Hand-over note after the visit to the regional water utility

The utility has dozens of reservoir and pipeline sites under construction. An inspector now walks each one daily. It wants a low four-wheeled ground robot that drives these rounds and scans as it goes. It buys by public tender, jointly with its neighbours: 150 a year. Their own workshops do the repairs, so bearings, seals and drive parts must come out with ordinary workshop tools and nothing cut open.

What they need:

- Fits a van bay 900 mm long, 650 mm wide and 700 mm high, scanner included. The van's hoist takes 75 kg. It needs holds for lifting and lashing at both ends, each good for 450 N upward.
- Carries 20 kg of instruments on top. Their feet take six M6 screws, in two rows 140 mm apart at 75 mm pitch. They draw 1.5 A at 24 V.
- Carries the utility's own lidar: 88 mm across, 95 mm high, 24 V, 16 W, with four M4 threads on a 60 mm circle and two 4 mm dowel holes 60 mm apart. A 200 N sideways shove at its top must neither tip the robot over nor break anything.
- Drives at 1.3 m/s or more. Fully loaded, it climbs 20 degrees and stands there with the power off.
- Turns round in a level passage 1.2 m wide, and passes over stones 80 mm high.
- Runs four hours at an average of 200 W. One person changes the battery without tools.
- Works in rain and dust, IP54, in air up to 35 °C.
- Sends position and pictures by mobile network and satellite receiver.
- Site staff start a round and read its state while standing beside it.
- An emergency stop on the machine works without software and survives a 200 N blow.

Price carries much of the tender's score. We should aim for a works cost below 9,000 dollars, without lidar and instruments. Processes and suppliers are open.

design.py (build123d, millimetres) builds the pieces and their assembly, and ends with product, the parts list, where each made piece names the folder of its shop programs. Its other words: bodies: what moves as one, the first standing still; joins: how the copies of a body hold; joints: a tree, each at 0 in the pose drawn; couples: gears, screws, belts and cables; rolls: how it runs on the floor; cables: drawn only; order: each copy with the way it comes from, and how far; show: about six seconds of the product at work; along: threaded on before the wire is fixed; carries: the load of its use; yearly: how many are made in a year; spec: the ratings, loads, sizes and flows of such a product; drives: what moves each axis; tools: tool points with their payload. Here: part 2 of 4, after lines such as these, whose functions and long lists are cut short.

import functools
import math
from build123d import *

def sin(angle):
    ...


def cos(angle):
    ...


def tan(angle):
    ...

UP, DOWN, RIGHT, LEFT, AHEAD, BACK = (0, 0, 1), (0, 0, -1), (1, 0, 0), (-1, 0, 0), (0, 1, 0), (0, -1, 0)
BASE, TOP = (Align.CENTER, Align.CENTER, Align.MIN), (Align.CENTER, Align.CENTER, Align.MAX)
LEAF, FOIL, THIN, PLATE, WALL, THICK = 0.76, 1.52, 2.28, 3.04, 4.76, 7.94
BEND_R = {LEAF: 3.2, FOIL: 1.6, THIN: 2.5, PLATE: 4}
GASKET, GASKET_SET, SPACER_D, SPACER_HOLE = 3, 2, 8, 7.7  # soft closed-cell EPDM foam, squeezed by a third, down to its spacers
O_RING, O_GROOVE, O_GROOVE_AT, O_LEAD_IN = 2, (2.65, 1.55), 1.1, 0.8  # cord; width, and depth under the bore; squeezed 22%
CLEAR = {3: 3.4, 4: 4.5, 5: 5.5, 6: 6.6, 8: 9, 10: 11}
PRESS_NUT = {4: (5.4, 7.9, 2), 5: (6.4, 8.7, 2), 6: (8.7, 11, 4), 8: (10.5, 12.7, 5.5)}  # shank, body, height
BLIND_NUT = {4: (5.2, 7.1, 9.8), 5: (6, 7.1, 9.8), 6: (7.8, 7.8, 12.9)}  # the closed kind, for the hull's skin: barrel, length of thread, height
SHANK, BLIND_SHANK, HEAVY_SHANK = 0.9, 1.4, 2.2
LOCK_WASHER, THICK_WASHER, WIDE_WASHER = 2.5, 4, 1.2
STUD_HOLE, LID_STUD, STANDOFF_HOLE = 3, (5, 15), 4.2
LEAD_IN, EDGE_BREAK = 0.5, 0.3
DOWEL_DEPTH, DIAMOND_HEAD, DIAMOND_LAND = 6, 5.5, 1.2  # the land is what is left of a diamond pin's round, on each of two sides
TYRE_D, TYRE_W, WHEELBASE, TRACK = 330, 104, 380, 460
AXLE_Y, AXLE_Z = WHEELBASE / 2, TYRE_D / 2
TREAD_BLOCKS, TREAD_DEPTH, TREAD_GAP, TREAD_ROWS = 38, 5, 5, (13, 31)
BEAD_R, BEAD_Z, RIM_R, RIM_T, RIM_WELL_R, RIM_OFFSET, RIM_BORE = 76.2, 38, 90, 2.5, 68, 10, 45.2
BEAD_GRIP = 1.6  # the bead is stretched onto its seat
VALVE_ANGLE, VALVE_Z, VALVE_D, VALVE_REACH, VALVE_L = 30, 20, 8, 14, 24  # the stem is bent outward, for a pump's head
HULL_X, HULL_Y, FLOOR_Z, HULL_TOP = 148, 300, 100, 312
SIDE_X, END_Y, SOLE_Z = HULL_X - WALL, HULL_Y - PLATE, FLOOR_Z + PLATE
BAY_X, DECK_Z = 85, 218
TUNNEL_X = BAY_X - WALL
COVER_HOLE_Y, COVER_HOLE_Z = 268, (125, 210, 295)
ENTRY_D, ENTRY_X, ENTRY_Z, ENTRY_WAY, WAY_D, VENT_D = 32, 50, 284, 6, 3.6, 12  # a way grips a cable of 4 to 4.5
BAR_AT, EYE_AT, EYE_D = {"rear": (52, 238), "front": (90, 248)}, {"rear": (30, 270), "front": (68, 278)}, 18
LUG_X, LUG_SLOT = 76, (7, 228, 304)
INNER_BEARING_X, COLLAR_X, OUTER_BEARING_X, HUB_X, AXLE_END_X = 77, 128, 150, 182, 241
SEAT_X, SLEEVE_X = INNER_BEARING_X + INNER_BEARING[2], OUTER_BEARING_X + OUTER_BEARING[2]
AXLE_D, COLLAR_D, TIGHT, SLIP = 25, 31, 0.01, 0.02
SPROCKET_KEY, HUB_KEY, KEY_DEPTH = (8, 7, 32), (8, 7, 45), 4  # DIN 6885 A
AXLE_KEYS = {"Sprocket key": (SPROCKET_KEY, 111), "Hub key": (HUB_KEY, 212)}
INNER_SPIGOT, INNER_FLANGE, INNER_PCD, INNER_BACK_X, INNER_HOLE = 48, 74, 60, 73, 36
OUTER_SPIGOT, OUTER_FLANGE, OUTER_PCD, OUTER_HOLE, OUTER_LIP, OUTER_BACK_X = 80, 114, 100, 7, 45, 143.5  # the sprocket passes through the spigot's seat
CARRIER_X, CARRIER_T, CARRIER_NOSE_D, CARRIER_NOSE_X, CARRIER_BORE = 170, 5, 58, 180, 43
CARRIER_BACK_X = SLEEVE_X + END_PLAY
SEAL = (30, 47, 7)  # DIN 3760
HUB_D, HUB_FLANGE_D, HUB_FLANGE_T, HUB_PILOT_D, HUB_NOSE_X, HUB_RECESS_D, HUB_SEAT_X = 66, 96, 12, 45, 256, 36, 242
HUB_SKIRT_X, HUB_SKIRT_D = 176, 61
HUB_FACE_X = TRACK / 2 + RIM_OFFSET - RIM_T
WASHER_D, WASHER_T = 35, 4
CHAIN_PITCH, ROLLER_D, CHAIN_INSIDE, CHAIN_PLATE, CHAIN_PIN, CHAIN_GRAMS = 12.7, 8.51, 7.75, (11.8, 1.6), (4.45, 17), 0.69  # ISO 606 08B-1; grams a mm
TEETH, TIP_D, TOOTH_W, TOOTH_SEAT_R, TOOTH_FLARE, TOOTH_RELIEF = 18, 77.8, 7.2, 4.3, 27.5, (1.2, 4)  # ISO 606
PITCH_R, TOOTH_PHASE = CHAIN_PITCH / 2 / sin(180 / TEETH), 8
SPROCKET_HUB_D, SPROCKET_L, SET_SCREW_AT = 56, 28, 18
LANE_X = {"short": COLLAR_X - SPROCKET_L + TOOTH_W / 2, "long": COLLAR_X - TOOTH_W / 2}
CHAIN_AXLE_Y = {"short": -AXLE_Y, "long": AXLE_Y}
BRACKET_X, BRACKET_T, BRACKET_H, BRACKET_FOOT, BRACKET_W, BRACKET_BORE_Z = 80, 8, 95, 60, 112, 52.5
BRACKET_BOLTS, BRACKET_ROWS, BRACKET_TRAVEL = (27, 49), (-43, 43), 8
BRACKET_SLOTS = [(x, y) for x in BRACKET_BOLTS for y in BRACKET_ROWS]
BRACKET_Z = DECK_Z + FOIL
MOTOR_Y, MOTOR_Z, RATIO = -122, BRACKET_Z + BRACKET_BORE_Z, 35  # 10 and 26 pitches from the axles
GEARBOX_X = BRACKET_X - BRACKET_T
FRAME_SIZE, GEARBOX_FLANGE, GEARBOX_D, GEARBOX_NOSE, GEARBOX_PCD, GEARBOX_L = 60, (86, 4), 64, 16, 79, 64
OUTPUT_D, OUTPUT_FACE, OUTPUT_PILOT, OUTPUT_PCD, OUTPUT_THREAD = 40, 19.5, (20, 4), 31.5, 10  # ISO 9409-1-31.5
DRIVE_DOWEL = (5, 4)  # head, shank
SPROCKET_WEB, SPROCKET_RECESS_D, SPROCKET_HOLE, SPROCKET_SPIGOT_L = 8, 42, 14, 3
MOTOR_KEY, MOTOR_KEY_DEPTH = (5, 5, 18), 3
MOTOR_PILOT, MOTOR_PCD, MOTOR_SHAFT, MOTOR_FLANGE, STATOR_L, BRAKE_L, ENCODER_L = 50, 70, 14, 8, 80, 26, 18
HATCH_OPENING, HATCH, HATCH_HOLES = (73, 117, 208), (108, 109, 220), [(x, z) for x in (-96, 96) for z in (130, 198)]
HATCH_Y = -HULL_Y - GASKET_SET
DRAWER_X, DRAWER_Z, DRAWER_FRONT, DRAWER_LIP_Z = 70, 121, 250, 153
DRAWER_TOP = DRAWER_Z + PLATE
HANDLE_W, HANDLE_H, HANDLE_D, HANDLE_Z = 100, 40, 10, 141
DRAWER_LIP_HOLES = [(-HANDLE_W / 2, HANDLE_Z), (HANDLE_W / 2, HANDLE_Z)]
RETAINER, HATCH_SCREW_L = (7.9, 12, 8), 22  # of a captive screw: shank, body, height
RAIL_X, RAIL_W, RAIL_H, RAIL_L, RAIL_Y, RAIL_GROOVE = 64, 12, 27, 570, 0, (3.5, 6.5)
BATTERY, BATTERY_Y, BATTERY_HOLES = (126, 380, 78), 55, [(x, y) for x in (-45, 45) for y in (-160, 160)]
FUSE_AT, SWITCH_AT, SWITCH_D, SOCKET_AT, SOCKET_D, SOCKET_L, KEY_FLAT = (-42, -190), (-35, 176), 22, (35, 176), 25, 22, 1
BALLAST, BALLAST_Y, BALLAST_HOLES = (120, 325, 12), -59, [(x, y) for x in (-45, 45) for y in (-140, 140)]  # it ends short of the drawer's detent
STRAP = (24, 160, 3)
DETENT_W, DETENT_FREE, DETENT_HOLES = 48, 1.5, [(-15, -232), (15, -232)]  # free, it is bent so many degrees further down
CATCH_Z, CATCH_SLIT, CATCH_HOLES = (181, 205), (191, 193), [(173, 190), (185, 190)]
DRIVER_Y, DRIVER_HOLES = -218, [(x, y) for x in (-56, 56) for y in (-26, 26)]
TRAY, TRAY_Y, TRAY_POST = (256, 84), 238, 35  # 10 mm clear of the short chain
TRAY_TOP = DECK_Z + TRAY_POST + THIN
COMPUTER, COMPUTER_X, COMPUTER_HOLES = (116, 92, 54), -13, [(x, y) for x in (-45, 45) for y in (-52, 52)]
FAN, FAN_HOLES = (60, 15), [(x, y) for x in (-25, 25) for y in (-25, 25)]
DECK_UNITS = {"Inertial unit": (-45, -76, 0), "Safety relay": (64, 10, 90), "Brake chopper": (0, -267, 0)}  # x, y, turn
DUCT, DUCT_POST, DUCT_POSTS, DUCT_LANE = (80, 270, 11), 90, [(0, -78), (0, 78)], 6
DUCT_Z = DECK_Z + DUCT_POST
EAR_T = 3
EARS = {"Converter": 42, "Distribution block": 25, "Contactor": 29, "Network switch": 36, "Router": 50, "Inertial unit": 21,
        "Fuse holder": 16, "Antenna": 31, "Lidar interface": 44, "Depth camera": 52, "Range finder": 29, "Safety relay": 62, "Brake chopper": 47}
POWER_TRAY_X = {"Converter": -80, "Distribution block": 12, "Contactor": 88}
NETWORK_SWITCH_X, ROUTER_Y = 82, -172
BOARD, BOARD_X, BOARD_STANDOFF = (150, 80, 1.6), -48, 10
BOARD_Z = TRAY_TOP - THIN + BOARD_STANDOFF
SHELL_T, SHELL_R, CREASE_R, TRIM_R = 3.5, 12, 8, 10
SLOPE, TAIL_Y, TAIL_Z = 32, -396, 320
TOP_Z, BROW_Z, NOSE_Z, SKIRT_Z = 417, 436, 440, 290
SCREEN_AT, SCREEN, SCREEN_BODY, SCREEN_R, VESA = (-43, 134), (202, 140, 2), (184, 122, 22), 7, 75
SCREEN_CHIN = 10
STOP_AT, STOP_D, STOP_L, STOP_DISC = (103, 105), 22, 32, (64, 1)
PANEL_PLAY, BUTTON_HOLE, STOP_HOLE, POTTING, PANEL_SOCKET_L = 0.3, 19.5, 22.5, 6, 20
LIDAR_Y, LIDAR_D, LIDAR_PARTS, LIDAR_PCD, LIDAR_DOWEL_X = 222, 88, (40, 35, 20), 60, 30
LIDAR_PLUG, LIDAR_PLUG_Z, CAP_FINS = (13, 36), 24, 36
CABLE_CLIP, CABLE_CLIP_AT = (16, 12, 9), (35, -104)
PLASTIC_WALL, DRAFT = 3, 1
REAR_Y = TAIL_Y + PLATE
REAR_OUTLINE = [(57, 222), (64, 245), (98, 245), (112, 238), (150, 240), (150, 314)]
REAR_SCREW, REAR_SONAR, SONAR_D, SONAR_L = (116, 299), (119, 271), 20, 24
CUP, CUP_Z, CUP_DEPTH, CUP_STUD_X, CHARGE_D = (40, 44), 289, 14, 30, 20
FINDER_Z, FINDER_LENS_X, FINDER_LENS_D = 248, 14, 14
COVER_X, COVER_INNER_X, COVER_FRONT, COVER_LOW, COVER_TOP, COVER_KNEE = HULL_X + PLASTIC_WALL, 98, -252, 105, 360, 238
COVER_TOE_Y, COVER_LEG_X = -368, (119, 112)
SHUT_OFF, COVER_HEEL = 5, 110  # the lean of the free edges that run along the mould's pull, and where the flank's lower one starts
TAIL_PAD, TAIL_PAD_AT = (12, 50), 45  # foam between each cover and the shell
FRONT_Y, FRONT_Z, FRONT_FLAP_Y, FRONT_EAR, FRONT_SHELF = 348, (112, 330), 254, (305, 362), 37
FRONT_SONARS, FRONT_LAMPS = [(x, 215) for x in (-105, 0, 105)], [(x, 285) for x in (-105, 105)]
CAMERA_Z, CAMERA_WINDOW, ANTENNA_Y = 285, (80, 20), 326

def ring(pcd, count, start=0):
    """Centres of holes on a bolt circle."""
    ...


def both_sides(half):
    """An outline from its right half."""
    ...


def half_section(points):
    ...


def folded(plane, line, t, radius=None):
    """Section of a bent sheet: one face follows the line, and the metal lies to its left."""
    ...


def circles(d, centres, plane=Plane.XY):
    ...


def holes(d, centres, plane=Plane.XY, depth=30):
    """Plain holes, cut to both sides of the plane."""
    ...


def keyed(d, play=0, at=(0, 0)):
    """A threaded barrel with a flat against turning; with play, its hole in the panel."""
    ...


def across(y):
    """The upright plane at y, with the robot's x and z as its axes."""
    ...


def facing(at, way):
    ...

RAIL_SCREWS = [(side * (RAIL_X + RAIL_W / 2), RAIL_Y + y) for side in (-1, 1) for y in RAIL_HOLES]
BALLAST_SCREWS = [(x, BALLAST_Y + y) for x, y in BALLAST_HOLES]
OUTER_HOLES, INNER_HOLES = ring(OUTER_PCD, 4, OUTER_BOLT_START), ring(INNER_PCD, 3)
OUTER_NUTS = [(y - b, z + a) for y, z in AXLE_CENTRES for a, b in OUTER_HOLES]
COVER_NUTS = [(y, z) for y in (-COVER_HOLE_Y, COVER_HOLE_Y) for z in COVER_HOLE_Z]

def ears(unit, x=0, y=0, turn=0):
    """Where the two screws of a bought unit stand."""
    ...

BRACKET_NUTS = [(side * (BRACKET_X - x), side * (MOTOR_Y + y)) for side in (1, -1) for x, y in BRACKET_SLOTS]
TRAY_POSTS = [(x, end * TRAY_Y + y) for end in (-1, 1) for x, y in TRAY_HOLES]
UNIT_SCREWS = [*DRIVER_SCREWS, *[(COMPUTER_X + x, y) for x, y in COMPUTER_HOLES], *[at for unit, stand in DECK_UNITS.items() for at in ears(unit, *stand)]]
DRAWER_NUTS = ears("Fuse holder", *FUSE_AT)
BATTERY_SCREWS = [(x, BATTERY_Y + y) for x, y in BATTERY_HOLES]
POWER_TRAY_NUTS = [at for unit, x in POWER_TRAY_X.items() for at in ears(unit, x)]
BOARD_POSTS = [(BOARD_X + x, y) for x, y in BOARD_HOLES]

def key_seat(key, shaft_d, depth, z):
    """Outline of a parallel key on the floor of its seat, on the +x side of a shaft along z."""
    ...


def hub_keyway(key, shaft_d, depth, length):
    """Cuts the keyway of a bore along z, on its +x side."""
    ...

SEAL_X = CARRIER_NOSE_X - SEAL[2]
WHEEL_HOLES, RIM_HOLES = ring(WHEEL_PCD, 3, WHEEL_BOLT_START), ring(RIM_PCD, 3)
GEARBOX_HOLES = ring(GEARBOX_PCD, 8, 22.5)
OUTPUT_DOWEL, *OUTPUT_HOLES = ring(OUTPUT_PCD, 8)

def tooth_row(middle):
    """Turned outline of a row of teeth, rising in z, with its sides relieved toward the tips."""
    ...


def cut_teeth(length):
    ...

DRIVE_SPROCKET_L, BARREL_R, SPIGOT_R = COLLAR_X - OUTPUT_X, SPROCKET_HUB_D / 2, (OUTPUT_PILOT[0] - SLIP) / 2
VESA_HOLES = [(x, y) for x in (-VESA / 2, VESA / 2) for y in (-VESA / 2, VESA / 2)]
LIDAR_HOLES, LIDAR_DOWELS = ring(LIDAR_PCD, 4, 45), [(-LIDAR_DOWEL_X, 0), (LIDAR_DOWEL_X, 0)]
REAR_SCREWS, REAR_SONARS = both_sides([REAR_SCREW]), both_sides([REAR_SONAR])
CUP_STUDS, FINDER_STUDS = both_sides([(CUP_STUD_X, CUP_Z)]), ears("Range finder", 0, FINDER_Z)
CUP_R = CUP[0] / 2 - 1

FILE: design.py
def make_rear_plate():
    with BuildPart() as plate:
        with BuildSketch() as outline:
            Polygon(*both_sides(REAR_OUTLINE), align=None)
            fillet(outline.vertices(), 4)
            with Locations((0, CUP_Z)):
                RectangleRounded(*CUP, CUP_R, mode=Mode.SUBTRACT)
        extrude(amount=PLATE)
        holes(CLEAR[5], REAR_SCREWS)
        holes(SONAR_D + PANEL_PLAY, REAR_SONARS)
        holes(FINDER_LENS_D + PANEL_PLAY, both_sides([(FINDER_LENS_X, FINDER_Z)]))
        holes(STUD_HOLE, CUP_STUDS + FINDER_STUDS)  # flush studs
    return plate.part


def make_socket_cup():
    """The recess for the charge socket; its flange lies on z = 0, and the cup below."""
    with BuildPart() as cup:
        with BuildSketch():
            RectangleRounded(2 * CUP_STUD_X + 12, CUP[1] + 2 * PLASTIC_WALL, 6)
        extrude(amount=-EAR_T)
        with BuildSketch():
            RectangleRounded(CUP[0] + 5, CUP[1] + 5, CUP_R + 2.5)
        extrude(amount=-CUP_DEPTH - PLASTIC_WALL)
        with BuildSketch():
            RectangleRounded(*CUP, CUP_R)
        extrude(amount=-CUP_DEPTH, mode=Mode.SUBTRACT)
        holes(CHARGE_D + 0.5, [(0, 0)])
        holes(CLEAR[3] + 0.2, both_sides([(CUP_STUD_X, 0)]))
    return cup.part


def cover_body(inset):
    """The right corner cover as a solid, or with an inset the room inside it, which is open to the top, the front and the middle.
    Its flank lies flat on the hull, so the mould draws one draft angle askew, and the leg's inner wall has twice the draft."""
    under_shell = lambda y: TAIL_Z + (y - TAIL_Y) * tan(SLOPE) - (SHELL_T + GASKET_SET) / cos(SLOPE)
    drafted = lambda y: (COVER_FRONT - y) * tan(DRAFT)
    crest = REAR_Y + (COVER_TOP - under_shell(REAR_Y)) / tan(SLOPE)
    low, rear, toe, knee, inner = COVER_LOW + inset, REAR_Y + inset, COVER_TOE_Y + inset, COVER_KNEE + inset, COVER_INNER_X - 20
    with BuildPart() as body:
        with BuildSketch(Plane.YZ) as side:
            Polygon((COVER_FRONT, low), (COVER_FRONT, COVER_TOP + (COVER_FRONT - crest) * tan(SHUT_OFF)), (crest, COVER_TOP), (rear, under_shell(rear)), (rear, COVER_KNEE),
                    (toe, low + drafted(toe)), align=None)
            fillet(side.vertices().sort_by_distance((toe, low))[0], 14 - inset)
            fillet(side.vertices().sort_by_distance((rear, COVER_KNEE))[0], 20 - inset)
        extrude(amount=COVER_X - inset)
        fillet([e for e in body.faces().sort_by(Axis.X)[-1].edges() if e.center().Z < TAIL_Z - 10 and e.center().Y < COVER_FRONT - 1], 8 - inset)
        with BuildSketch(across(COVER_FRONT)) as arch:
            Polygon((0, 0), (COVER_LEG_X[0] + inset, 0), (COVER_LEG_X[0] + inset, COVER_LOW), (COVER_LEG_X[1] + inset, knee), (inner, knee), (inner, TOP_Z), (0, TOP_Z), align=None)
            fillet(arch.vertices().sort_by_distance((COVER_LEG_X[1] + inset, knee))[0], 12 + inset)
        extrude(amount=COVER_FRONT - TAIL_Y, taper=-2 * DRAFT, mode=Mode.SUBTRACT)
        fillet([e for e in body.edges(Select.NEW) if e.center().Y < COVER_FRONT - 1 and e.center().Z < knee + 10 and e.center().X > inner + 7], 4.5 - inset)
        split(bisect_by=Plane((COVER_INNER_X, REAR_Y, 0), z_dir=(cos(SHUT_OFF), sin(SHUT_OFF), 0)), keep=Keep.TOP)
    return body.part


COVER_SEATS = [(-COVER_HOLE_Y, z) for z in COVER_HOLE_Z]
HULL_CORNER = (HULL_X, -HULL_Y - 0.5, 0)


def cover_heel():
    """Side outline of what lies under the flank's lower edge, where that runs along the hull."""
    start = HULL_CORNER[1]
    with BuildSketch(Plane.YZ) as heel:
        Polygon((start, 0), (COVER_FRONT, 0), (COVER_FRONT, COVER_HEEL + (COVER_FRONT - start) * tan(SHUT_OFF)), (start, COVER_HEEL), align=None)
    return heel.sketch


def make_right_cover(drilled=True):
    with BuildPart() as cover:
        add(cover_body(0))
        add(cover_body(PLASTIC_WALL), mode=Mode.SUBTRACT)
        with Locations(HULL_CORNER):
            Box(HULL_X, HULL_Y, TOP_Z, align=(Align.MAX, Align.MIN, Align.MIN), mode=Mode.SUBTRACT)
        extrude(cover_heel(), COVER_X, dir=RIGHT, mode=Mode.SUBTRACT)
        with Locations(facing((REAR_SCREW[0], REAR_Y + 1, REAR_SCREW[1]), AHEAD)):
            Cone(6.5, 6, 9, align=BASE)  # boss for an insert
        fillet(cover.edges(Select.NEW), 1)
        holes(6, [REAR_SCREW], across(REAR_Y), 15)
        holes(SONAR_D + PANEL_PLAY, [REAR_SONAR], across(REAR_Y), 5)
        if drilled:
            holes(CLEAR[5], COVER_SEATS, Plane.YZ.offset(HULL_X))
    return cover.part


def make_left_cover(drilled=True):
    with BuildPart() as cover:
        add(make_right_cover(drilled))
        mirror(about=Plane.YZ, mode=Mode.REPLACE)
    return cover.part


FRONT_X = HULL_X + THIN
CAMERA_STUDS, ANTENNA_STUDS = ears("Depth camera", 0, CAMERA_Z), ears("Antenna", 0, ANTENNA_Y)


def make_front_panel():
    low, high = FRONT_Z
    corner = BEND_R[THIN] + THIN + 0.5
    with BuildPart() as panel:
        extrude(folded(Plane.XY, [(FRONT_X, FRONT_FLAP_Y), (FRONT_X, FRONT_Y), (-FRONT_X, FRONT_Y), (-FRONT_X, FRONT_FLAP_Y)], THIN), TOP_Z)
        with BuildSketch(Plane.YZ) as side:
            Polygon((FRONT_FLAP_Y, low), (FRONT_Y + 1, low), (FRONT_Y + 1, high - corner), (FRONT_Y - 15, high - corner), FRONT_EAR, (FRONT_FLAP_Y, FRONT_EAR[1]), align=None)
            fillet(side.vertices().filter_by_position(Axis.X, FRONT_FLAP_Y, FRONT_EAR[0]), 6)
        extrude(amount=FRONT_X + 1, both=True, mode=Mode.INTERSECT)
        extrude(folded(Plane.YZ, [(FRONT_Y, high - 20), (FRONT_Y, high), (FRONT_Y - FRONT_SHELF, high)], THIN), FRONT_X - corner, both=True)
        holes(CLEAR[5], [(COVER_HOLE_Y, z) for z in COVER_HOLE_Z], Plane.YZ, 2 * FRONT_X)
        holes(SONAR_D + PANEL_PLAY, FRONT_SONARS + FRONT_LAMPS, across(FRONT_Y), 5)
        holes(STUD_HOLE, CAMERA_STUDS, across(FRONT_Y), 5)
        holes(STUD_HOLE, ANTENNA_STUDS, Plane.XY.offset(high), 5)
        with BuildSketch(across(FRONT_Y)):
            with Locations((0, CAMERA_Z)):
                SlotOverall(*CAMERA_WINDOW)
            with Locations(*both_sides([(LUG_X + WALL / 2, (LUG_SLOT[1] + LUG_SLOT[2]) / 2)])):
                RectangleRounded(LUG_SLOT[0], LUG_SLOT[2] - LUG_SLOT[1], 1)
        extrude(amount=5, both=True, mode=Mode.SUBTRACT)
    return panel.part


# ======== Bought: wheels

def make_tyre():
    crown, half = TYRE_D / 2, TYRE_W / 2
    with BuildPart() as tyre:
        with BuildSketch(Plane.XZ):
            with BuildLine():
                for side in (-1, 1):
                    Polyline((RIM_R + 1, side * BEAD_Z), (BEAD_R - BEAD_GRIP, side * BEAD_Z), (BEAD_R - BEAD_GRIP, side * (BEAD_Z - 8)), (RIM_R + 2, side * (BEAD_Z - 7)))
                    ThreePointArc((RIM_R + 1, side * BEAD_Z), (crown - 40, side * half), (crown - 8, side * (half - 11)))
                    ThreePointArc((RIM_R + 2, side * (BEAD_Z - 7)), (crown - 40, side * (half - 6)), (crown - 17, side * (half - 15)))
                ThreePointArc((crown - 8, 11 - half), (crown, 0), (crown - 8, half - 11))
                ThreePointArc((crown - 17, 15 - half), (crown - 11, 0), (crown - 17, half - 15))
            make_face()
            with Locations(*[(r, side * (half - drop)) for r, drop in ((crown - 24, 3), (crown - 31, 1.2)) for side in (-1, 1)]):
                Circle(1.5)  # kerb ribs
            with Locations(*[(crown - drop, side * z) for z, drop in zip(TREAD_ROWS, (0.8, 4.5)) for side in (-1, 1)]):
                Rectangle(2 * TREAD_DEPTH - 1, TREAD_GAP - 1, mode=Mode.SUBTRACT)
        revolve(axis=Axis.Z)
        middle, floor = TREAD_ROWS[0], crown - TREAD_DEPTH - 0.6
        shoulder = [(floor, middle), (floor - 5, half - 14), (floor - 13, half - 3), (crown + 2, half), (crown + 2, middle)]
        gaps = [([(r, side * z) for r, z in shoulder], 0) for side in (-1, 1)] + [([(floor, -middle), (floor, middle), (crown + 2, middle), (crown + 2, -middle)], 0.5)]
        for outline, stagger in gaps:
            gap = extrude(half_section(outline), TREAD_GAP / 2, both=True, mode=Mode.PRIVATE)
            with PolarLocations(0, TREAD_BLOCKS, stagger * 360 / TREAD_BLOCKS):
                add(gap, mode=Mode.SUBTRACT)
    return tyre.part


def make_rim(side):
    """The outer (1) or inner (-1) half of the pressed rim."""
    line = [(RIM_BORE / 2, RIM_OFFSET), (RIM_WELL_R, RIM_OFFSET), (RIM_WELL_R, side * 26), (BEAD_R, side * 30), (BEAD_R, side * BEAD_Z), (RIM_R, side * BEAD_Z), (RIM_R, side * 45)]
    with BuildPart() as rim:
        revolve(folded(Plane.XZ, line[::side], RIM_T, 1.5), Axis.Z)
        holes(CLEAR[8], WHEEL_HOLES)
        holes(CLEAR[6], RIM_HOLES)
        if side > 0:
            holes(VALVE_D, [(0, 0)], Plane(VALVE), 5)
    return rim.part


VALVE = Rot(0, 0, VALVE_ANGLE) * Plane((RIM_WELL_R - RIM_T, 0, VALVE_Z), x_dir=UP, z_dir=LEFT).location


def make_valve():
    with BuildPart() as valve:
        r = VALVE_D / 2
        revolve(half_section([(0, -5), (r + 1, -5, 0.8), (r + 1, -RIM_T - 0.1), (r, -RIM_T - 0.1), (r, 0.3), (r + 0.6, 0.3), (r - 0.5, 5), (0, 5)]), Axis.Z)
        with BuildLine(Plane.XZ) as stem:
            FilletPolyline((0, 4), (0, VALVE_REACH), (VALVE_L, VALVE_REACH), radius=7)
        sweep(circles(VALVE_D - 2, [(0, 0)], Plane.XY.offset(4)), stem.line)
        extrude(circles(VALVE_D + 1, [(0, VALVE_REACH)], Plane.YZ.offset(VALVE_L)), -10)  # cap
    return valve.part


# ======== Bought: drive parts

def make_tube(outside, inside, length, edge=0.3):
    with BuildPart() as tube:
        revolve(half_section([(inside / 2, 0, edge), (outside / 2, 0, edge), (outside / 2, length, edge), (inside / 2, length, edge)]), Axis.Z)
    return tube.part


def make_bearing_ring(size, outer):
    bore, outside, width = size
    parting = bore + 0.32 * (outside - bore)
    return make_tube(outside, parting + 0.6, width) if outer else make_tube(parting, bore, width)


def make_shaft_seal():
    lip, case, width = SEAL[0] / 2, SEAL[1] / 2, SEAL[2]
    with BuildPart() as seal:
        revolve(half_section([(case, 0, 0.5), (case, width), (lip, width), (lip, width - 1), (lip + 1, width - 2), (lip - 0.15, 2), (lip + 1.5, 1),
                              (lip + 3, width - 2), (case - 1.5, width - 2), (case - 1.5, 0)]), Axis.Z)
    return seal.part


def make_o_ring(bore):
    """For a spigot in this bore."""
    with BuildPart() as o_ring:
        Torus((bore - O_RING) / 2, O_RING / 2)
    return o_ring.part


def make_key(key):
    with BuildPart() as piece:
        extrude(key_seat(key, 0, 0, 0), key[1])
    return piece.part


# Angle from the key, and the radius at which the screw bears on key or axle
SET_SCREWS = [(0, AXLE_D / 2 - KEY_DEPTH + SPROCKET_KEY[1]), (90, AXLE_D / 2)]


def make_axle_sprocket():
    """It lies against the axle's collar: hub inward for the long chain, and outward for the short one."""
    with BuildPart() as sprocket:
        revolve(half_section([(AXLE_D / 2, 0, 1), *tooth_row(TOOTH_W / 2), (BARREL_R, TOOTH_W), (BARREL_R, SPROCKET_L, 1), (AXLE_D / 2, SPROCKET_L, 1)]), Axis.Z)
        cut_teeth(TOOTH_W)
        hub_keyway(SPROCKET_KEY, AXLE_D, KEY_DEPTH, SPROCKET_L)
        for angle, _ in SET_SCREWS:
            extrude(circles(6, [(0, SET_SCREW_AT)], Plane.YZ.rotated((0, 0, angle))), SPROCKET_HUB_D, mode=Mode.SUBTRACT)
    return sprocket.part


def chain_pins(which):
    """Centres of a chain's pins, seen along the gearbox's axis with x up: half a turn round each sprocket, and the two spans."""
    axle, step = Vector(AXLE_Z - MOTOR_Z, MOTOR_Y - CHAIN_AXLE_Y[which]), 360 / TEETH
    first = TOOTH_PHASE + step * round((math.degrees(math.atan2(axle.Y, axle.X)) + 90 - TOOTH_PHASE) / step)
    seats, pitches = [Vector(at) for at in ring(2 * PITCH_R, TEETH, first)], round(axle.length / CHAIN_PITCH)
    half = [*seats[:TEETH // 2], *[seats[TEETH // 2] + axle * k / pitches for k in range(pitches)]]
    return half + [axle - at for at in half]


def make_chain(which):
    """Its links are drawn in one piece."""
    pins, (height, thick) = chain_pins(which), CHAIN_PLATE
    links = [Location((a + b) / 2, math.degrees(math.atan2((b - a).Y, (b - a).X))) for a, b in zip(pins, pins[1:] + pins[:1])]
    with BuildPart() as chain:
        for outer in (0, 1):
            middle = CHAIN_INSIDE / 2 + (outer + 0.5) * thick
            with BuildSketch(Plane.XY.offset(-middle), Plane.XY.offset(middle)):
                with Locations(*links[outer::2]):
                    SlotCenterToCenter(CHAIN_PITCH, height - outer)
            extrude(amount=thick / 2, both=True)
        for d, length in (CHAIN_PIN, (ROLLER_D, CHAIN_INSIDE)):
            extrude(circles(d, pins), length / 2, both=True)
    return chain.part


GEAR_Z = 28 - GEARBOX_L  # where the motor's shaft ends


def make_gearbox_case():
    """Its mounting face is z = 0."""
    with BuildPart() as case:
        Cylinder(GEARBOX_D / 2, GEARBOX_L - 20, align=TOP)
        Cylinder((GEARBOX_D - SLIP) / 2, GEARBOX_NOSE, align=BASE)
        chamfer(case.edges().sort_by(Axis.Z)[-1], 1)
        Cylinder(GEARBOX_FLANGE[0] / 2, GEARBOX_FLANGE[1], align=TOP)
        with BuildSketch(Plane.XY.offset(-GEARBOX_L)):
            RectangleRounded(FRAME_SIZE, FRAME_SIZE, 4)
        extrude(amount=20)
        shaft = OUTPUT_D / 2 + 0.04
        revolve(half_section([(0, GEARBOX_NOSE), (shaft, GEARBOX_NOSE), (shaft, -12), (25, -12), (25, GEAR_Z), (12, GEAR_Z), (12, 3.5 - GEARBOX_L), (MOTOR_PILOT / 2, 3.5 - GEARBOX_L),
                              (MOTOR_PILOT / 2, -GEARBOX_L), (0, -GEARBOX_L)]), Axis.Z, mode=Mode.SUBTRACT)
        holes(CLEAR[4], GEARBOX_HOLES, depth=GEARBOX_FLANGE[1])
        holes(5, ring(MOTOR_PCD, 4, 45), Plane.XY.offset(-GEARBOX_L), 12)
    return case.part


def make_gearbox_output():
    face = Plane.XY.offset(OUTPUT_FACE)
    with BuildPart() as output:
        revolve(half_section([(0, OUTPUT_FACE), (OUTPUT_D / 2, OUTPUT_FACE, LEAD_IN), (OUTPUT_D / 2, -12.1), (24, -12.1), (24, GEAR_Z + 3.1), (0, GEAR_Z + 3.1)]), Axis.Z)
        holes(OUTPUT_PILOT[0], [(0, 0)], face, OUTPUT_PILOT[1])
        holes(5, OUTPUT_HOLES, face, OUTPUT_THREAD + 1)
        holes(DRIVE_DOWEL[0] + SLIP, [OUTPUT_DOWEL], face, DOWEL_DEPTH)
    return output.part


def make_gearbox_input():
    with BuildPart() as hub:
        revolve(half_section([(0, GEAR_Z + 2.9), (18, GEAR_Z + 2.9), (18, GEAR_Z + 0.1), (11.96, GEAR_Z + 0.1), (11.96, 5 - GEARBOX_L), (MOTOR_SHAFT / 2, 5 - GEARBOX_L, LEAD_IN),
                              (MOTOR_SHAFT / 2, GEAR_Z), (0, GEAR_Z)]), Axis.Z)
        with Locations((0, 0, GEAR_Z - GEARBOX_L)):
            hub_keyway(MOTOR_KEY, MOTOR_SHAFT, MOTOR_KEY_DEPTH, GEARBOX_L)
    return hub.part


PLUG_L = 6
# Where each lead leaves its unit, and which way
PORTS = {
    "Motor stator": {"phases": ((0, 38, -66), DOWN)},
    "Motor brake": {"coil": ((28 * cos(70), 28 * sin(70), -STATOR_L - BRAKE_L / 2), (cos(70), sin(70), 0))},
    "Motor encoder": {"signal": ((0, 27.5, -STATOR_L - BRAKE_L - ENCODER_L / 2), AHEAD)},
    "Motor driver": {"phases": ((-52, -14, 17), LEFT), "encoder": ((-52, 1, 17), LEFT), "supply": ((52, -14, 17), RIGHT), "bus": ((-3, 33, 12), AHEAD)},
    "Battery": {"plus": ((FUSE_AT[0], -BATTERY[1] / 2, 13), BACK), "minus": ((39, -BATTERY[1] / 2, 46), BACK), "charge": ((39, -BATTERY[1] / 2, 58), BACK)},
    "Fuse holder": {"in": ((0, 28, 13), AHEAD), "out": ((0, -28, 13), BACK)},
    "Main switch": {"in": ((-7, -8, -36), DOWN), "out": ((8, 0, -36), DOWN)},
    "Battery socket": {"plus": ((-7, 0, -SOCKET_L), DOWN), "minus": ((4, -6, -SOCKET_L), DOWN), "charge": ((4, 6, -SOCKET_L), DOWN)},
    "Battery plug": {"charge": ((-11, 13, 27), AHEAD), "minus": ((0, 13, 27), AHEAD), "plus": ((11, 13, 27), AHEAD)},
    "Contactor": {"in": ((-13, -20, 23), BACK), "tap": ((-23, 11, 12), LEFT), "coil": ((-13, 20, 32), AHEAD), "out": ((-23, -11, 12), LEFT)},
    "Distribution block": {"plus": ((19, -11, 12), RIGHT), "tap": ((19, 11, 12), RIGHT), "minus": ((13, -20, 23), BACK), "left": ((9, 20, 28), AHEAD),
                           "right": ((1, -20, 12), BACK), "chopper": ((-12, -20, 12), BACK), "feed": ((-19, 13, 12), LEFT), "return": ((-19, -13, 12), LEFT)},
    "Brake chopper": {"supply": ((-35, 0, 17), LEFT)},
    "Safety relay": {"stop": ((-50, 3, 68), LEFT), "board": ((50, 0, 16), RIGHT)},
    "Converter": {"minus": ((36, -13, 12), RIGHT), "plus": ((36, 13, 12), RIGHT),
                  "computer": ((18, 27, 12), AHEAD), "board": ((0, 27, 12), AHEAD), "switch": ((-18, 27, 12), AHEAD)},
    "Computer": {"supply": ((1, -46, 14), BACK), "screen": ((24, -46, 14), BACK), "inertial": ((-32, -46, 38), BACK), "fan": ((-32, 46, 38), AHEAD),
                 "bus": ((2, 46, 14), AHEAD), "camera": ((23, 46, 14), AHEAD), "network": ((34, 46, 14), AHEAD)},
    "Fan": {"supply": ((-14, FAN[0] / 2, FAN[1] / 2), AHEAD)},
    "Inertial unit": {"signal": ((0, 0, 13), UP)},
    "Network switch": {"supply": ((-21, -27, 17), BACK), "lidar": ((-7, -27, 17), BACK), "router": ((7, -27, 17), BACK), "computer": ((21, -27, 17), BACK)},
    "Router": {"network": ((20, -27, 13), BACK), "antenna": ((20, 27, 13), AHEAD)},
    "Antenna": {"signal": ((0, -15, 13), BACK)},
    "Lidar interface": {"lidar": ((-14, -25, 15), BACK), "network": ((14, -25, 9), BACK), "service": ((20, 25, 15), AHEAD)},
    "Lidar body": {"signal": ((0, -LIDAR_D / 2 - LIDAR_PLUG[1], LIDAR_PLUG_Z), BACK)},
    "Depth camera": {"signal": ((30, -14, 13), BACK)},
    "Range finder": {"signal": ((-12, -4, 20), UP)},
    "Screen case": {"signal": ((SCREEN_BODY[0] / 2 - 30, 10 - SCREEN_BODY[1] / 2, -SCREEN_BODY[2]), DOWN)},
}


def plugs(unit):
    """The keyed plug on each of a unit's leads."""
    with Locations(*[facing(Vector(at) - Vector(way), way) for at, way in PORTS[unit].values()]):
        Cylinder(4.5, PLUG_L + 1, align=BASE)


def make_motor_stator():
    """Its flange is z = 0."""
    with BuildPart() as stator:
        with BuildSketch() as body:
            Rectangle(FRAME_SIZE, FRAME_SIZE)
            chamfer(body.vertices(), 17.5)
        extrude(amount=-STATOR_L)
        with BuildSketch():
            RectangleRounded(FRAME_SIZE, FRAME_SIZE, 4)
        extrude(amount=-MOTOR_FLANGE)
        Cylinder((MOTOR_PILOT - SLIP) / 2, 3, align=BASE)
        with Locations((0, FRAME_SIZE / 2 + 6, -54)):
            Box(16, 16, 24)
        plugs("Motor stator")
        shaft = MOTOR_SHAFT / 2 + 0.04
        revolve(half_section([(0, 3), (shaft, 3), (shaft, -12), (15.5, -12), (15.5, -70), (4.04, -70), (4.04, -STATOR_L), (0, -STATOR_L)]), Axis.Z, mode=Mode.SUBTRACT)
        holes(CLEAR[5], ring(MOTOR_PCD, 4, 45), depth=MOTOR_FLANGE)
    return stator.part


def make_motor_rotor():
    """With its key, and the brake's disc and the encoder's on its tail."""
    brake, code = -STATOR_L - 3, -STATOR_L - BRAKE_L - 8
    with BuildPart() as rotor:
        revolve(half_section([(0, 27), (MOTOR_SHAFT / 2, 27, LEAD_IN), (MOTOR_SHAFT / 2, -12.1), (15, -12.1), (15, -69.9), (4, -69.9), (4, brake), (21, brake), (21, brake - 4),
                              (4, brake - 4), (4, code), (14, code), (14, code - 2), (0, code - 2)]), Axis.Z)
        extrude(key_seat(MOTOR_KEY, MOTOR_SHAFT, MOTOR_KEY_DEPTH, 16), MOTOR_KEY[1])
    return rotor.part


def make_motor_brake():
    face, end = -STATOR_L, -STATOR_L - BRAKE_L
    with BuildPart() as brake:
        revolve(half_section([(5, face), (29, face), (29, end), (5, end), (5, face - 7.2), (22, face - 7.2), (22, face - 2.8), (5, face - 2.8)]), Axis.Z)
        plugs("Motor brake")
    return brake.part


def make_motor_encoder():
    face = -STATOR_L - BRAKE_L
    end = face - ENCODER_L
    with BuildPart() as encoder:
        revolve(half_section([(5, face), (28, face), (28, end, 2), (0, end), (0, face - 12), (16, face - 12), (16, face - 6), (5, face - 6)]), Axis.Z)
        plugs("Motor encoder")
    return encoder.part


# ======== Bought: electrics

UNITS = {"Converter": (72, 54, 28), "Distribution block": (38, 40, 36), "Contactor": (46, 40, 42), "Network switch": (60, 54, 26), "Router": (88, 54, 24),
         "Inertial unit": (30, 30, 13), "Fuse holder": (20, 56, 24), "Antenna": (48, 30, 20), "Lidar interface": (76, 50, 22),
         "Depth camera": (92, 28, 24), "Range finder": (46, 18, 20), "Safety relay": (100, 23, 80), "Brake chopper": (70, 26, 28)}
ON_STUDS = ("Antenna", "Lidar interface", "Depth camera", "Range finder")


def make_unit(unit):
    """A boxed unit that stands on z = 0, with an ear at each end."""
    length, width, height = UNITS[unit]
    with BuildPart() as box:
        with BuildSketch():
            RectangleRounded(length, width, 3)
        extrude(amount=height)
        chamfer(box.faces().sort_by(Axis.Z)[-1].edges(), 1)
        with BuildSketch():
            SlotCenterToCenter(2 * EARS[unit], 11)
        extrude(amount=EAR_T)
        holes(CLEAR[3 if unit in ON_STUDS else 4], ears(unit))
        if unit == "Converter":
            with Locations((0, 0, height)), GridLocations(8, 0, 8, 1):
                Box(4, width, 10, mode=Mode.SUBTRACT)
        if unit == "Range finder":
            extrude(circles(FINDER_LENS_D, both_sides([(FINDER_LENS_X, 0)])), 0.5 - PLATE)
        if unit == "Depth camera":
            extrude(circles(12, [(-28, 0), (0, 0), (28, 0)]), -THIN)
        plugs(unit)
    return box.part


def make_motor_driver():
    with BuildPart() as driver:
        Box(120, 66, EAR_T, align=BASE)
        Box(104, 66, 27, align=BASE)
        with Locations((0, 0, 27)), GridLocations(0, 8, 1, 7):
            Box(104, 4, 6, mode=Mode.SUBTRACT)
        holes(CLEAR[4], DRIVER_HOLES, depth=EAR_T)
        plugs("Motor driver")
    return driver.part


def make_computer():
    """Its cold plate is screwed flat to the drive deck."""
    length, _, height = COMPUTER
    with BuildPart() as computer:
        Box(length, length, EAR_T, align=BASE)
        Box(*COMPUTER, align=BASE)
        with Locations((0, 0, height)), GridLocations(0, 7, 1, 12):
            Box(length, 4, 20, mode=Mode.SUBTRACT)
        extrude(circles(9, FAN_HOLES, Plane.XY.offset(height)), -10)
        holes(4, FAN_HOLES, Plane.XY.offset(height), 8)
        holes(CLEAR[4], COMPUTER_HOLES)
        plugs("Computer")
    return computer.part


def make_fan():
    """Its impeller is drawn in one with its frame."""
    size, height = FAN
    with BuildPart() as fan:
        with BuildSketch():
            RectangleRounded(size, size, 4)
            Circle(size / 2 - 1.5, mode=Mode.SUBTRACT)
            Circle(size / 5)
            with PolarLocations(size / 3, 7):
                Rectangle(size / 3 - 2, 1.5, rotation=15)
        extrude(amount=height)
        holes(CLEAR[4], FAN_HOLES)
        plugs("Fan")
    return fan.part


BATTERY_SIDE_HOLES = [(y - BATTERY_Y, z - DRAWER_TOP) for y, z in CATCH_HOLES]


def make_battery():
    with BuildPart() as battery:
        Box(*BATTERY, align=BASE)
        fillet(battery.edges().filter_by(Axis.Y), 4)
        with Locations((0, 0, BATTERY[2])):
            Box(*STRAP, align=BASE)
        holes(5, BATTERY_HOLES, depth=10)
        holes(4, BATTERY_SIDE_HOLES, Plane.YZ.offset(BATTERY[0] / 2), 10)
        plugs("Battery")
    return battery.part


def make_drawer_handle():
    feet = both_sides([(HANDLE_W / 2, 0)])
    with BuildPart() as handle:
        with BuildLine(Plane.XZ) as bow:
            FilletPolyline(*both_sides([feet[0], (HANDLE_W / 2, HANDLE_H)]), radius=12)
        sweep(circles(HANDLE_D, feet[:1]), bow.line)
        holes(5, feet, depth=12)
    return handle.part


def make_screw_retainer():
    """The part of a captive screw that is clinched into the hatch, whose outer face is z = 0."""
    shank, body, high = RETAINER
    with BuildPart() as retainer:
        revolve(half_section([(2.65, -WALL), (shank / 2, -WALL), (shank / 2, 0), (body / 2, 0), (body / 2, high), (2.65, high)]), Axis.Z)
    return retainer.part


def make_hatch_screw():
    with BuildPart() as screw:
        revolve(half_section([(0, -HATCH_SCREW_L), (2.5, -HATCH_SCREW_L, 0.6), (2.5, 0), (9, 0, 0.5), (9, 12, 1), (0, 12)]), Axis.Z)
        with PolarLocations(9.5, 12):
            Cylinder(1.5, 12, align=BASE, mode=Mode.SUBTRACT)
    return screw.part


def make_main_switch():
    """It sits behind the hatch, whose inner face is z = 0, and its nut goes on from outside."""
    with BuildPart() as switch:
        Box(38, 38, 36, align=TOP)
        fillet(switch.edges().filter_by(Axis.Z), 5)
        extrude(keyed(SWITCH_D), 12)
        Cylinder(8, 17, align=BASE)
        with Locations((0, 0, 17)):
            Box(20, 6, 14, align=BASE)
        plugs("Main switch")
    return switch.part


def make_battery_socket():
    """Its sealing flange lies on the hatch's outer face, z = 0."""
    with BuildPart() as socket:
        revolve(half_section([(0, 0), (16, 0), (16, 3), (11, 3), (11, 15, 1), (0, 15)]), Axis.Z)
        extrude(keyed(SOCKET_D), -SOCKET_L)
        plugs("Battery socket")
    return socket.part


def make_battery_plug():
    """An elbow plug; its coupling ring, which turns on it, is drawn in one with it."""
    with BuildPart() as elbow:
        revolve(half_section([(11, 3), (16, 3, 1), (16, 18), (0, 18), (0, 16), (11, 16)]), Axis.Z)
        with BuildSketch(Plane.XY.offset(18)):
            RectangleRounded(38, 26, 3)
        extrude(amount=18)
        chamfer(elbow.faces().sort_by(Axis.Z)[-1].edges(), 2)
        plugs("Battery plug")
    return elbow.part


def potted_back(d, length):
    """Half section of a threaded barrel behind z = 0, whose contacts are potted in a moulding that grips its leads."""
    return [(0, -length), (d / 2 - 2, -length), (d / 2 - 1, POTTING - length), (d / 2, POTTING + 1 - length), (d / 2, 0)]


def make_panel_part(d, length, head_d, head_h, dome):
    """A button, sensor, lamp or socket: a head on the panel's face, z = 0, and a threaded barrel behind it."""
    with BuildPart() as part:
        Cylinder(head_d / 2, head_h, align=BASE)
        fillet(part.edges().sort_by(Axis.Z)[-1], dome)
        with Locations((0, 0, head_h)):
            Cylinder(head_d / 2 - dome - 0.6, 0.8, mode=Mode.SUBTRACT)
        revolve(half_section([*potted_back(d, length), (0, 0)]), Axis.Z)
    return part.part


PANEL_NUT_T = 4


def make_panel_nut(d):
    with BuildPart() as nut:
        with BuildSketch():
            RegularPolygon(d / 2 + 2, 6, major_radius=False)
            Circle(d / 2, mode=Mode.SUBTRACT)
        extrude(amount=PANEL_NUT_T)
    return nut.part


def make_stop_switch():
    with BuildPart() as switch:
        revolve(half_section([*potted_back(STOP_D, STOP_L), (14.5, 0), (14.5, 11, 1), (0, 11)]), Axis.Z)
    return switch.part


def make_stop_head():
    with BuildPart() as head:
        revolve(half_section([(0, 11), (11, 11), (11, 17), (20, 19), (20, 29), (0, 31)]), Axis.Z)
        fillet(head.edges().filter_by(GeomType.CIRCLE).sort_by(Axis.Z)[-1], 5)
    return head.part


def make_screen_case():
    with BuildPart() as case:
        with BuildSketch():
            RectangleRounded(*SCREEN_BODY[:2], SCREEN_R)
        extrude(amount=-SCREEN_BODY[2])
        with BuildSketch():
            RectangleRounded(*SCREEN[:2], 3)
        extrude(amount=SCREEN[2])
        with BuildSketch(Plane.XY.offset(SCREEN[2])):
            with Locations((0, (SCREEN_CHIN - SCREEN[1]) / 2)):
                RectangleRounded(SCREEN[0] - 2, SCREEN_CHIN - 2, 2)
        extrude(amount=2)
        holes(4, VESA_HOLES, Plane.XY.offset(-SCREEN_BODY[2]), 9)
        plugs("Screen case")
    return case.part


def make_screen_glass():
    with BuildPart() as glass:
        with BuildSketch(Plane.XY.offset(SCREEN[2])):
            with Locations((0, SCREEN_CHIN / 2)):
                RectangleRounded(SCREEN[0] - 2, SCREEN[1] - SCREEN_CHIN - 2, 2)
        extrude(amount=1)
    return glass.part

def make_lidar_body():
    with BuildPart() as body:
        Cylinder(LIDAR_D / 2, LIDAR_PARTS[0], align=BASE)
        chamfer(body.edges().sort_by(Axis.Z)[-1], 2)
        with Locations(facing((0, 2 - LIDAR_D / 2, LIDAR_PLUG_Z), BACK)):
            Cylinder(9, 16, align=BASE)
            Cylinder(LIDAR_PLUG[0] / 2, LIDAR_PLUG[1] + 2, align=BASE)
        plugs("Lidar body")
        holes(4, LIDAR_HOLES, depth=11)
        holes(4.05, LIDAR_DOWELS, depth=6)
    return body.part


def make_lidar_window():
    with BuildPart() as window:
        Cylinder(LIDAR_D / 2 - 2, LIDAR_PARTS[1], align=BASE)
    return window.part


def make_lidar_cap():
    with BuildPart() as cap:
        Cylinder(LIDAR_D / 2, LIDAR_PARTS[2], align=BASE)
        chamfer(cap.edges().filter_by(GeomType.CIRCLE), 1.5)
        with Locations((0, 0, LIDAR_PARTS[2])):
            Cylinder(LIDAR_D / 2 - 8, 1, mode=Mode.SUBTRACT)
        with BuildSketch(Plane.XY.offset(LIDAR_PARTS[2])):
            with PolarLocations(LIDAR_D / 2, CAP_FINS):
                Rectangle(10, 3)
        extrude(amount=6 - LIDAR_PARTS[2], mode=Mode.SUBTRACT)
    return cap.part


def make_cable_clip():
    width, length, height = CABLE_CLIP
    with BuildPart() as clip:
        Box(width, length, 1.5, align=BASE)
        Box(width / 2 + 1, length, height - 1.5, align=BASE)
        fillet(clip.edges().filter_by(Axis.Y).group_by(Axis.Z)[-1], 3)
        with BuildSketch(Plane.XZ):
            SlotOverall(height + 1.2, 4.6, rotation=90)
        extrude(amount=length, both=True, mode=Mode.SUBTRACT)
    return clip.part


ENTRY_WAYS, DECK_WAYS = [(x, y) for x in (-ENTRY_WAY, ENTRY_WAY) for y in (-ENTRY_WAY, ENTRY_WAY)], [(-4, 0), (4, 0)]


def make_grommet(d, wall, ways):
    """It snaps, a little oversize, into a hole in a wall that lies from z = 0 down, and grips a cable in each of its ways.
    The slits that let cables in with their plugs on are left out."""
    r = d / 2 + 0.2
    with BuildPart() as grommet:
        revolve(half_section([(0, 2), (r + 2.5, 2, 1), (r + 2.5, 0), (r, 0), (r, -wall), (r + 0.6, -wall), (r - 1, -wall - 2.5), (0, -wall - 2.5)]), Axis.Z)
        holes(WAY_D, ways)
    return grommet.part


# ======== Bought: fasteners

HEADS = {"ISO4762": {4: (7, 4), 5: (8.5, 5), 6: (10, 6), 8: (13, 8), 10: (16, 10)}, "ISO7380": {3: (5.7, 1.65), 4: (7.6, 2.2), 5: (9.5, 2.75)},
         "ISO4017": {6: (10, 4), 8: (13, 5.3)}}
KEY_SIZE = {"ISO4762": {4: 3, 5: 4, 6: 5, 8: 6, 10: 8}, "ISO7380": {3: 2, 4: 2.5, 5: 3}, "ISO4026": {6: 3}}


def hexagon(flats, z=0):
    with BuildSketch(Plane.XY.offset(z)) as sketch:
        RegularPolygon(flats / 2, 6, major_radius=False)
    return sketch.sketch


def make_screw(kind, d, length):
    across_head, high = HEADS[kind][d] if kind in HEADS else (d, 0)
    r, tip = across_head / 2, [(0, -length), (d / 2, -length, min(0.12 * d, 0.6))]
    head = {"ISO4762": [(d / 2, 0), (r, 0), (r, high, 0.1 * d), (0, high)], "ISO4017": [(d / 2, 0), (0, 0)], "ISO4026": [(d / 2, 0), (0, 0)],
            "ISO7380": [(d / 2, 0), (r, 0), (r, 0.15 * high), (0.9 * r, 0.4 * high), (0.68 * r, 0.75 * high), (0.4 * r, high), (0, high)]}[kind]
    with BuildPart() as screw:
        revolve(half_section(tip + head), Axis.Z)
        if kind == "ISO4017":
            extrude(hexagon(across_head), high)
        else:
            extrude(hexagon(KEY_SIZE[kind][d], head[-1][1]), -0.42 * d, mode=Mode.SUBTRACT)
    return screw.part


def make_lock_nut(d):
    flats, body, high = {3: (5.5, 2.4, 4), 5: (8, 4.7, 6.2), 6: (10, 5.2, 7)}[d]
    with BuildPart() as nut:
        extrude(hexagon(flats), body)
        with Locations((0, 0, body)):
            Cone(0.47 * flats, 0.4 * flats, high - body, align=BASE)
        holes(d, [(0, 0)])
    return nut.part


def make_press_nut(d, sunk=SHANK):
    shank, body, high = PRESS_NUT[d]
    with BuildPart() as nut:
        revolve(half_section([(d / 2, -sunk), (shank / 2, -sunk), (shank / 2, 0), (body / 2, 0), (body / 2, high), (d / 2, high)]), Axis.Z)
    return nut.part


def make_blind_nut(d):
    barrel, _, high = BLIND_NUT[d]
    with BuildPart() as nut:
        add(make_press_nut(d, BLIND_SHANK))
        revolve(half_section([(d / 2, 1), (barrel / 2, 1), (barrel / 2, high, 0.4), (0, high), (0, high - 1.2), (d / 2, high - 1.2)]), Axis.Z)
    return nut.part


def make_tail_pad():
    with BuildPart() as pad:
        Box(*TAIL_PAD, GASKET, align=BASE)
    return pad.part


def make_plain(outside, inside, length, align=BASE):
    """A washer, spacer, insert, clinched standoff, stud or dowel."""
    with BuildPart() as piece:
        Cylinder(outside / 2, length, align=align)
        if inside:
            Cylinder(inside / 2, length, align=align, mode=Mode.SUBTRACT)
    return piece.part


def make_diamond_pin(d, shank):
    """It is pressed in up to its shoulder, z = 0. Its head bears along y only, and leaves its hole free to lie a little off along x."""
    with BuildPart() as pin:
        r = (d - TIGHT) / 2
        revolve(half_section([(0, 0), (r, 0), (r, DIAMOND_HEAD, LEAD_IN), (0, DIAMOND_HEAD)]), Axis.Z)
        with BuildSketch():
            Polygon(*both_sides([(DIAMOND_LAND / 2, -d / 2), (0.44 * d, 0), (DIAMOND_LAND / 2, d / 2)]), align=None)
        extrude(amount=DIAMOND_HEAD, mode=Mode.INTERSECT)
        revolve(half_section([(0, 0), (shank / 2, 0), (shank / 2, -DOWEL_DEPTH, EDGE_BREAK), (0, -DOWEL_DEPTH)]), Axis.Z)
    return pin.part


def make_post(d, flats, length, stud):
    """A hexagon spacer: a stud below z = 0 and a tapped hole at the top."""
    with BuildPart() as post:
        extrude(hexagon(flats), length)
        Cylinder(d / 2, stud, align=TOP)
        holes(d, [(0, 0)], Plane.XY.offset(length), 2.4 * d)
    return post.part


def make_thumb_screw():
    with BuildPart() as screw:
        revolve(half_section([(0, -10), (2.5, -10, 0.6), (2.5, 0), (5, 0), (5, 7.5), (10, 7.5, 0.5), (10, 11.5, 0.5), (0, 11.5)]), Axis.Z)
    return screw.part


# ======== Where every copy stands: PLACES[piece][use] is a list of locations

PLACES = {}
FLIP = Rot(180, 0, 0)
SIDES = {"right": Location(), "left": Rot(0, 0, 180)}
# Each wheel's side, its chain, and how far it stands turned: whole teeth from the drive sprocket
WHEELS = {f"{end} {side}": (side, chain, TOOTH_PHASE - teeth * 360 / TEETH)
          for end, side, chain, teeth in (("rear", "left", "long", 0), ("front", "left", "short", 1), ("rear", "right", "short", 0), ("front", "right", "long", 1))}


def place(piece, use, *locations):
    PLACES.setdefault(piece, {}).setdefault(use, []).extend(locations)


def on(plane, centres, lift=0):
    """Locations at these points of a plane, lift above it, with z along its normal."""
    return [(plane.location if isinstance(plane, Plane) else plane) * Pos(x, y, lift) for x, y in centres]


def behind(plane, centres, depth=0):
    """The same, depth behind the plane and facing away from it."""
    return [at * FLIP for at in on(plane, centres, -depth)]


def level(z):
    return Plane.XY.offset(z)


def shaft_line(side, y, z):
    """z runs outward from the middle of the robot, and x up."""
    return SIDES[side] * Plane((0, y, z), x_dir=UP, z_dir=RIGHT).location


def along(x):
    return Pos(0, 0, x)


ORIGIN = [(0, 0)]
place("Belly", "hull", Location())
place("Drive deck", "hull", along(DECK_Z - WALL))
place("Top frame", "hull", along(HULL_TOP))
place("Blind nut M5", "belly", *behind(across(-HULL_Y), HATCH_HOLES, PLATE))
place("Heavy press nut M8", "deck", *behind(level(DECK_Z), BRACKET_NUTS, WALL))
for end, turn in (("rear", SIDES["left"]), ("front", SIDES["right"])):
    middle = turn * Pos(0, HULL_Y, 0) * Plane.YZ.location
    bar_ends = on(middle, [BAR_AT[end]], LUG_X + WALL) + behind(middle, [BAR_AT[end]], LUG_X + WALL)
    place(f"{end.title()} lug", end, middle * along(LUG_X), middle * along(-LUG_X - WALL))
    place("Grab bar", end, *on(middle, [BAR_AT[end]], -LUG_X))
    place("Lock washer M8", end, *bar_ends)
    place("Bolt M8x20", end, *[at * along(LOCK_WASHER) for at in bar_ends])
for side, turn in SIDES.items():
    outer, inner = turn * Plane.YZ.offset(SIDE_X).location, turn * Plane.YZ.offset(TUNNEL_X).location
    place("Side wall", side, outer)
    place("Inner wall", side, inner)
    place("Blind nut M6", side, *behind(outer, OUTER_NUTS))
    place("Blind nut M5", side, *behind(outer, COVER_NUTS))
    place("Battery rail", side, turn * Pos(RAIL_X + RAIL_W / 2, RAIL_Y, SOLE_Z) * Rot(0, 0, 90))

    gearbox = shaft_line(side, MOTOR_Y, MOTOR_Z) * along(GEARBOX_X)
    motor = gearbox * along(-GEARBOX_L)
    output = gearbox * Rot(0, 0, TOOTH_PHASE)
    place("Bracket shim", side, *[turn * Pos(BRACKET_X, MOTOR_Y + y, DECK_Z) * Rot(0, 0, 180) for y in BRACKET_ROWS])
    place("Motor bracket", side, turn * Pos(BRACKET_X, MOTOR_Y, BRACKET_Z) * Rot(0, 0, 180))
    for piece, at in (("Gearbox case", gearbox), ("Gearbox output", output), ("Gearbox input", gearbox)):
        place(piece, side, at)
    for piece in ("Motor stator", "Motor rotor", "Motor brake", "Motor encoder"):
        place(piece, side, motor)
    place("Cap screw M4x12", side, *behind(gearbox, GEARBOX_HOLES, GEARBOX_FLANGE[1]))
    place("Cap screw M5x16", side, *behind(motor, ring(MOTOR_PCD, 4, 45), MOTOR_FLANGE))
    feet = [(BRACKET_X - x, MOTOR_Y + y) for x, y in BRACKET_SLOTS]
    place("Thick washer M8", side, *on(turn, feet, BRACKET_Z + BRACKET_T))
    place("Cap screw M8x25", side, *on(turn, feet, BRACKET_Z + BRACKET_T + THICK_WASHER))
    place("Drive sprocket", side, output * along(OUTPUT_FACE))
    place("Drive dowel", side, *behind(output, [OUTPUT_DOWEL], -OUTPUT_FACE))  # its lands stand across the radius, and take the torque
    place("Flange screw M5x16", side, *on(output, OUTPUT_HOLES, OUTPUT_FACE + SPROCKET_WEB))
    for chain, x in LANE_X.items():
        place(f"{chain.title()} chain", side, shaft_line(side, MOTOR_Y, MOTOR_Z) * along(x))
    place("Motor driver", side, turn * Pos(0, DRIVER_Y, DECK_Z))
    place("Shell stay", side, turn)

for wheel, (side, chain, angle) in WHEELS.items():
    line = shaft_line(side, CHAIN_AXLE_Y[chain], AXLE_Z)
    turned = line * Rot(0, 0, angle)
    for piece, x in (("Inner housing", INNER_BACK_X), ("Inner bearing outer ring", INNER_BEARING_X), ("Outer housing", OUTER_BACK_X),
                     ("Outer bearing outer ring", OUTER_BEARING_X), ("Seal carrier", CARRIER_BACK_X), ("Shaft seal", SEAL_X)):
        place(piece, wheel, line * along(x))
    for piece, x in (("Housing O-ring", OUTER_BACK_X), ("Carrier O-ring", CARRIER_BACK_X)):
        place(piece, wheel, line * along(x + O_GROOVE_AT + O_GROOVE[0] / 2))
    place("Button screw M4x10", wheel, *on(line, INNER_HOLES, SEAT_X))
    place("Lock washer M6", wheel, *on(line, OUTER_HOLES, CARRIER_X + CARRIER_T))
    place("Cap screw M6x40", wheel, *on(line, OUTER_HOLES, CARRIER_X + CARRIER_T + LOCK_WASHER))
    for piece, x in (("Axle", INNER_BEARING_X), ("Inner bearing inner ring", INNER_BEARING_X), ("Outer bearing inner ring", OUTER_BEARING_X), ("Seal sleeve", SLEEVE_X),
                     ("Hub", HUB_SKIRT_X), ("Hub washer", HUB_SEAT_X), ("Lock washer M10", HUB_SEAT_X + WASHER_T), ("Cap screw M10x25", HUB_SEAT_X + WASHER_T + LOCK_WASHER),
                     ("Tyre", TRACK / 2), ("Outer rim", TRACK / 2), ("Inner rim", TRACK / 2)):
        place(piece, wheel, turned * along(x))
    for key, (_, x) in AXLE_KEYS.items():
        place(key, wheel, turned * Pos(AXLE_D / 2 - KEY_DEPTH, 0, x))
    sprocket = turned * (along(COLLAR_X) * FLIP if chain == "long" else along(COLLAR_X - SPROCKET_L))
    place("Axle sprocket", wheel, sprocket)
    place("Set screw M6x10", wheel, *[sprocket * Rot(0, 0, turn) * facing((r + 10, 0, SET_SCREW_AT), RIGHT) for turn, r in SET_SCREWS])
    place("Valve", wheel, turned * along(TRACK / 2) * VALVE)
    disc = turned * along(HUB_FACE_X + 2 * RIM_T)
    place("Lock washer M8", wheel, *on(disc, WHEEL_HOLES))
    place("Bolt M8x20", wheel, *on(disc, WHEEL_HOLES, LOCK_WASHER))
    place("Bolt M6x16", wheel, *on(disc, RIM_HOLES))
    place("Lock nut M6", wheel, *behind(disc, RIM_HOLES, 2 * RIM_T))

hatch = across(HATCH_Y - WALL)
place("Ballast", "hull", Pos(0, BALLAST_Y, SOLE_Z))
place("Sealing screw M5x14", "floor", *behind(level(FLOOR_Z), RAIL_SCREWS + BALLAST_SCREWS))
place("Battery tray", "drawer", Location())
place("Press nut M4", "drawer", *behind(level(DRAWER_Z), DRAWER_NUTS), *on(level(DRAWER_TOP), DETENT_HOLES))
place("Drawer detent", "drawer", Location())
place("Drawer catch", "drawer", Location())
place("Button screw M4x8", "leaves", *behind(level(DRAWER_Z), DETENT_HOLES, LEAF), *on(Plane.YZ.offset(BATTERY[0] / 2), CATCH_HOLES, LEAF))
place("Battery", "drawer", Pos(0, BATTERY_Y, DRAWER_TOP))
place("Button screw M5x10", "battery", *behind(level(DRAWER_Z), BATTERY_SCREWS))
place("Fuse holder", "drawer", Pos(*FUSE_AT, DRAWER_TOP))
place("Button screw M4x8", "drawer", *on(level(DRAWER_TOP), DRAWER_NUTS, EAR_T))
place("Hatch", "drawer", across(HATCH_Y).location)
place("Hatch gasket", "drawer", across(HATCH_Y + GASKET).location)
place("Gasket spacer", "drawer", *on(across(-HULL_Y), HATCH_HOLES))
place("Main switch", "drawer", *on(across(HATCH_Y), [SWITCH_AT]))
place("Panel nut M22", "drawer", *on(hatch, [SWITCH_AT]))
place("Battery socket", "drawer", *on(hatch, [SOCKET_AT]))
place("Panel nut M25", "drawer", *behind(hatch, [SOCKET_AT], WALL))
place("Battery plug", "hatch", *on(hatch, [SOCKET_AT]))
place("Drawer handle", "drawer", *on(hatch, [(0, HANDLE_Z)]))
place("Button screw M5x16", "drawer", *behind(across(HATCH_Y), DRAWER_LIP_HOLES, PLATE))
place("Screw retainer", "drawer", *on(hatch, HATCH_HOLES))
place("Hatch screw", "drawer", *on(hatch, HATCH_HOLES, RETAINER[2]))

power, control = Pos(0, -TRAY_Y, TRAY_TOP), Pos(0, TRAY_Y, TRAY_TOP)
place("Four-way entry", "rear", *on(across(-HULL_Y), both_sides([(ENTRY_X, ENTRY_Z)])))
place("Four-way entry", "front", *behind(across(HULL_Y), [(ENTRY_X, ENTRY_Z)]))
place("Vent", "front", *behind(across(HULL_Y), [(-ENTRY_X, ENTRY_Z)]))
place("Panel nut M12", "vent", *on(across(HULL_Y), [(-ENTRY_X, ENTRY_Z)], PLATE))
for unit, (x, y, turn) in DECK_UNITS.items():
    place(unit, "deck", Pos(x, y, DECK_Z) * Rot(0, 0, turn))
computer = Pos(COMPUTER_X, 0, DECK_Z)
place("Computer", "deck", computer)
place("Button screw M4x8", "deck", *on(level(DECK_Z), UNIT_SCREWS, EAR_T))
place("Fan", "deck", computer * along(COMPUTER[2]))
place("Button screw M4x20", "fan", *on(computer, FAN_HOLES, COMPUTER[2] + FAN[1]))
place("Duct post", "deck", *on(level(DECK_Z), DUCT_POSTS))
place("Cable duct", "deck", along(DUCT_Z))
place("Button screw M4x8", "duct", *on(level(DUCT_Z), DUCT_POSTS, FOIL))
place("Tray post", "deck", *on(level(DECK_Z), TRAY_POSTS))
place("Power tray", "power", power * along(-THIN))
place("Control tray", "control", control * along(-THIN))
place("Button screw M4x8", "trays", *on(level(TRAY_TOP), TRAY_POSTS))
place("Press nut M4", "power", *behind(power, POWER_TRAY_NUTS, THIN))
place("Press nut M4", "control", *behind(control, ears("Network switch", NETWORK_SWITCH_X), THIN))
for unit, x in POWER_TRAY_X.items():
    place(unit, "power", power * Pos(x, 0, 0))
place("Network switch", "control", control * Pos(NETWORK_SWITCH_X, 0, 0))
place("Button screw M4x8", "units", *on(power, POWER_TRAY_NUTS, EAR_T), *on(control, ears("Network switch", NETWORK_SWITCH_X), EAR_T))
place("Board standoff", "control", *on(control, BOARD_POSTS, -THIN))
place("Safety board", "control", Pos(BOARD_X, TRAY_Y, BOARD_Z))
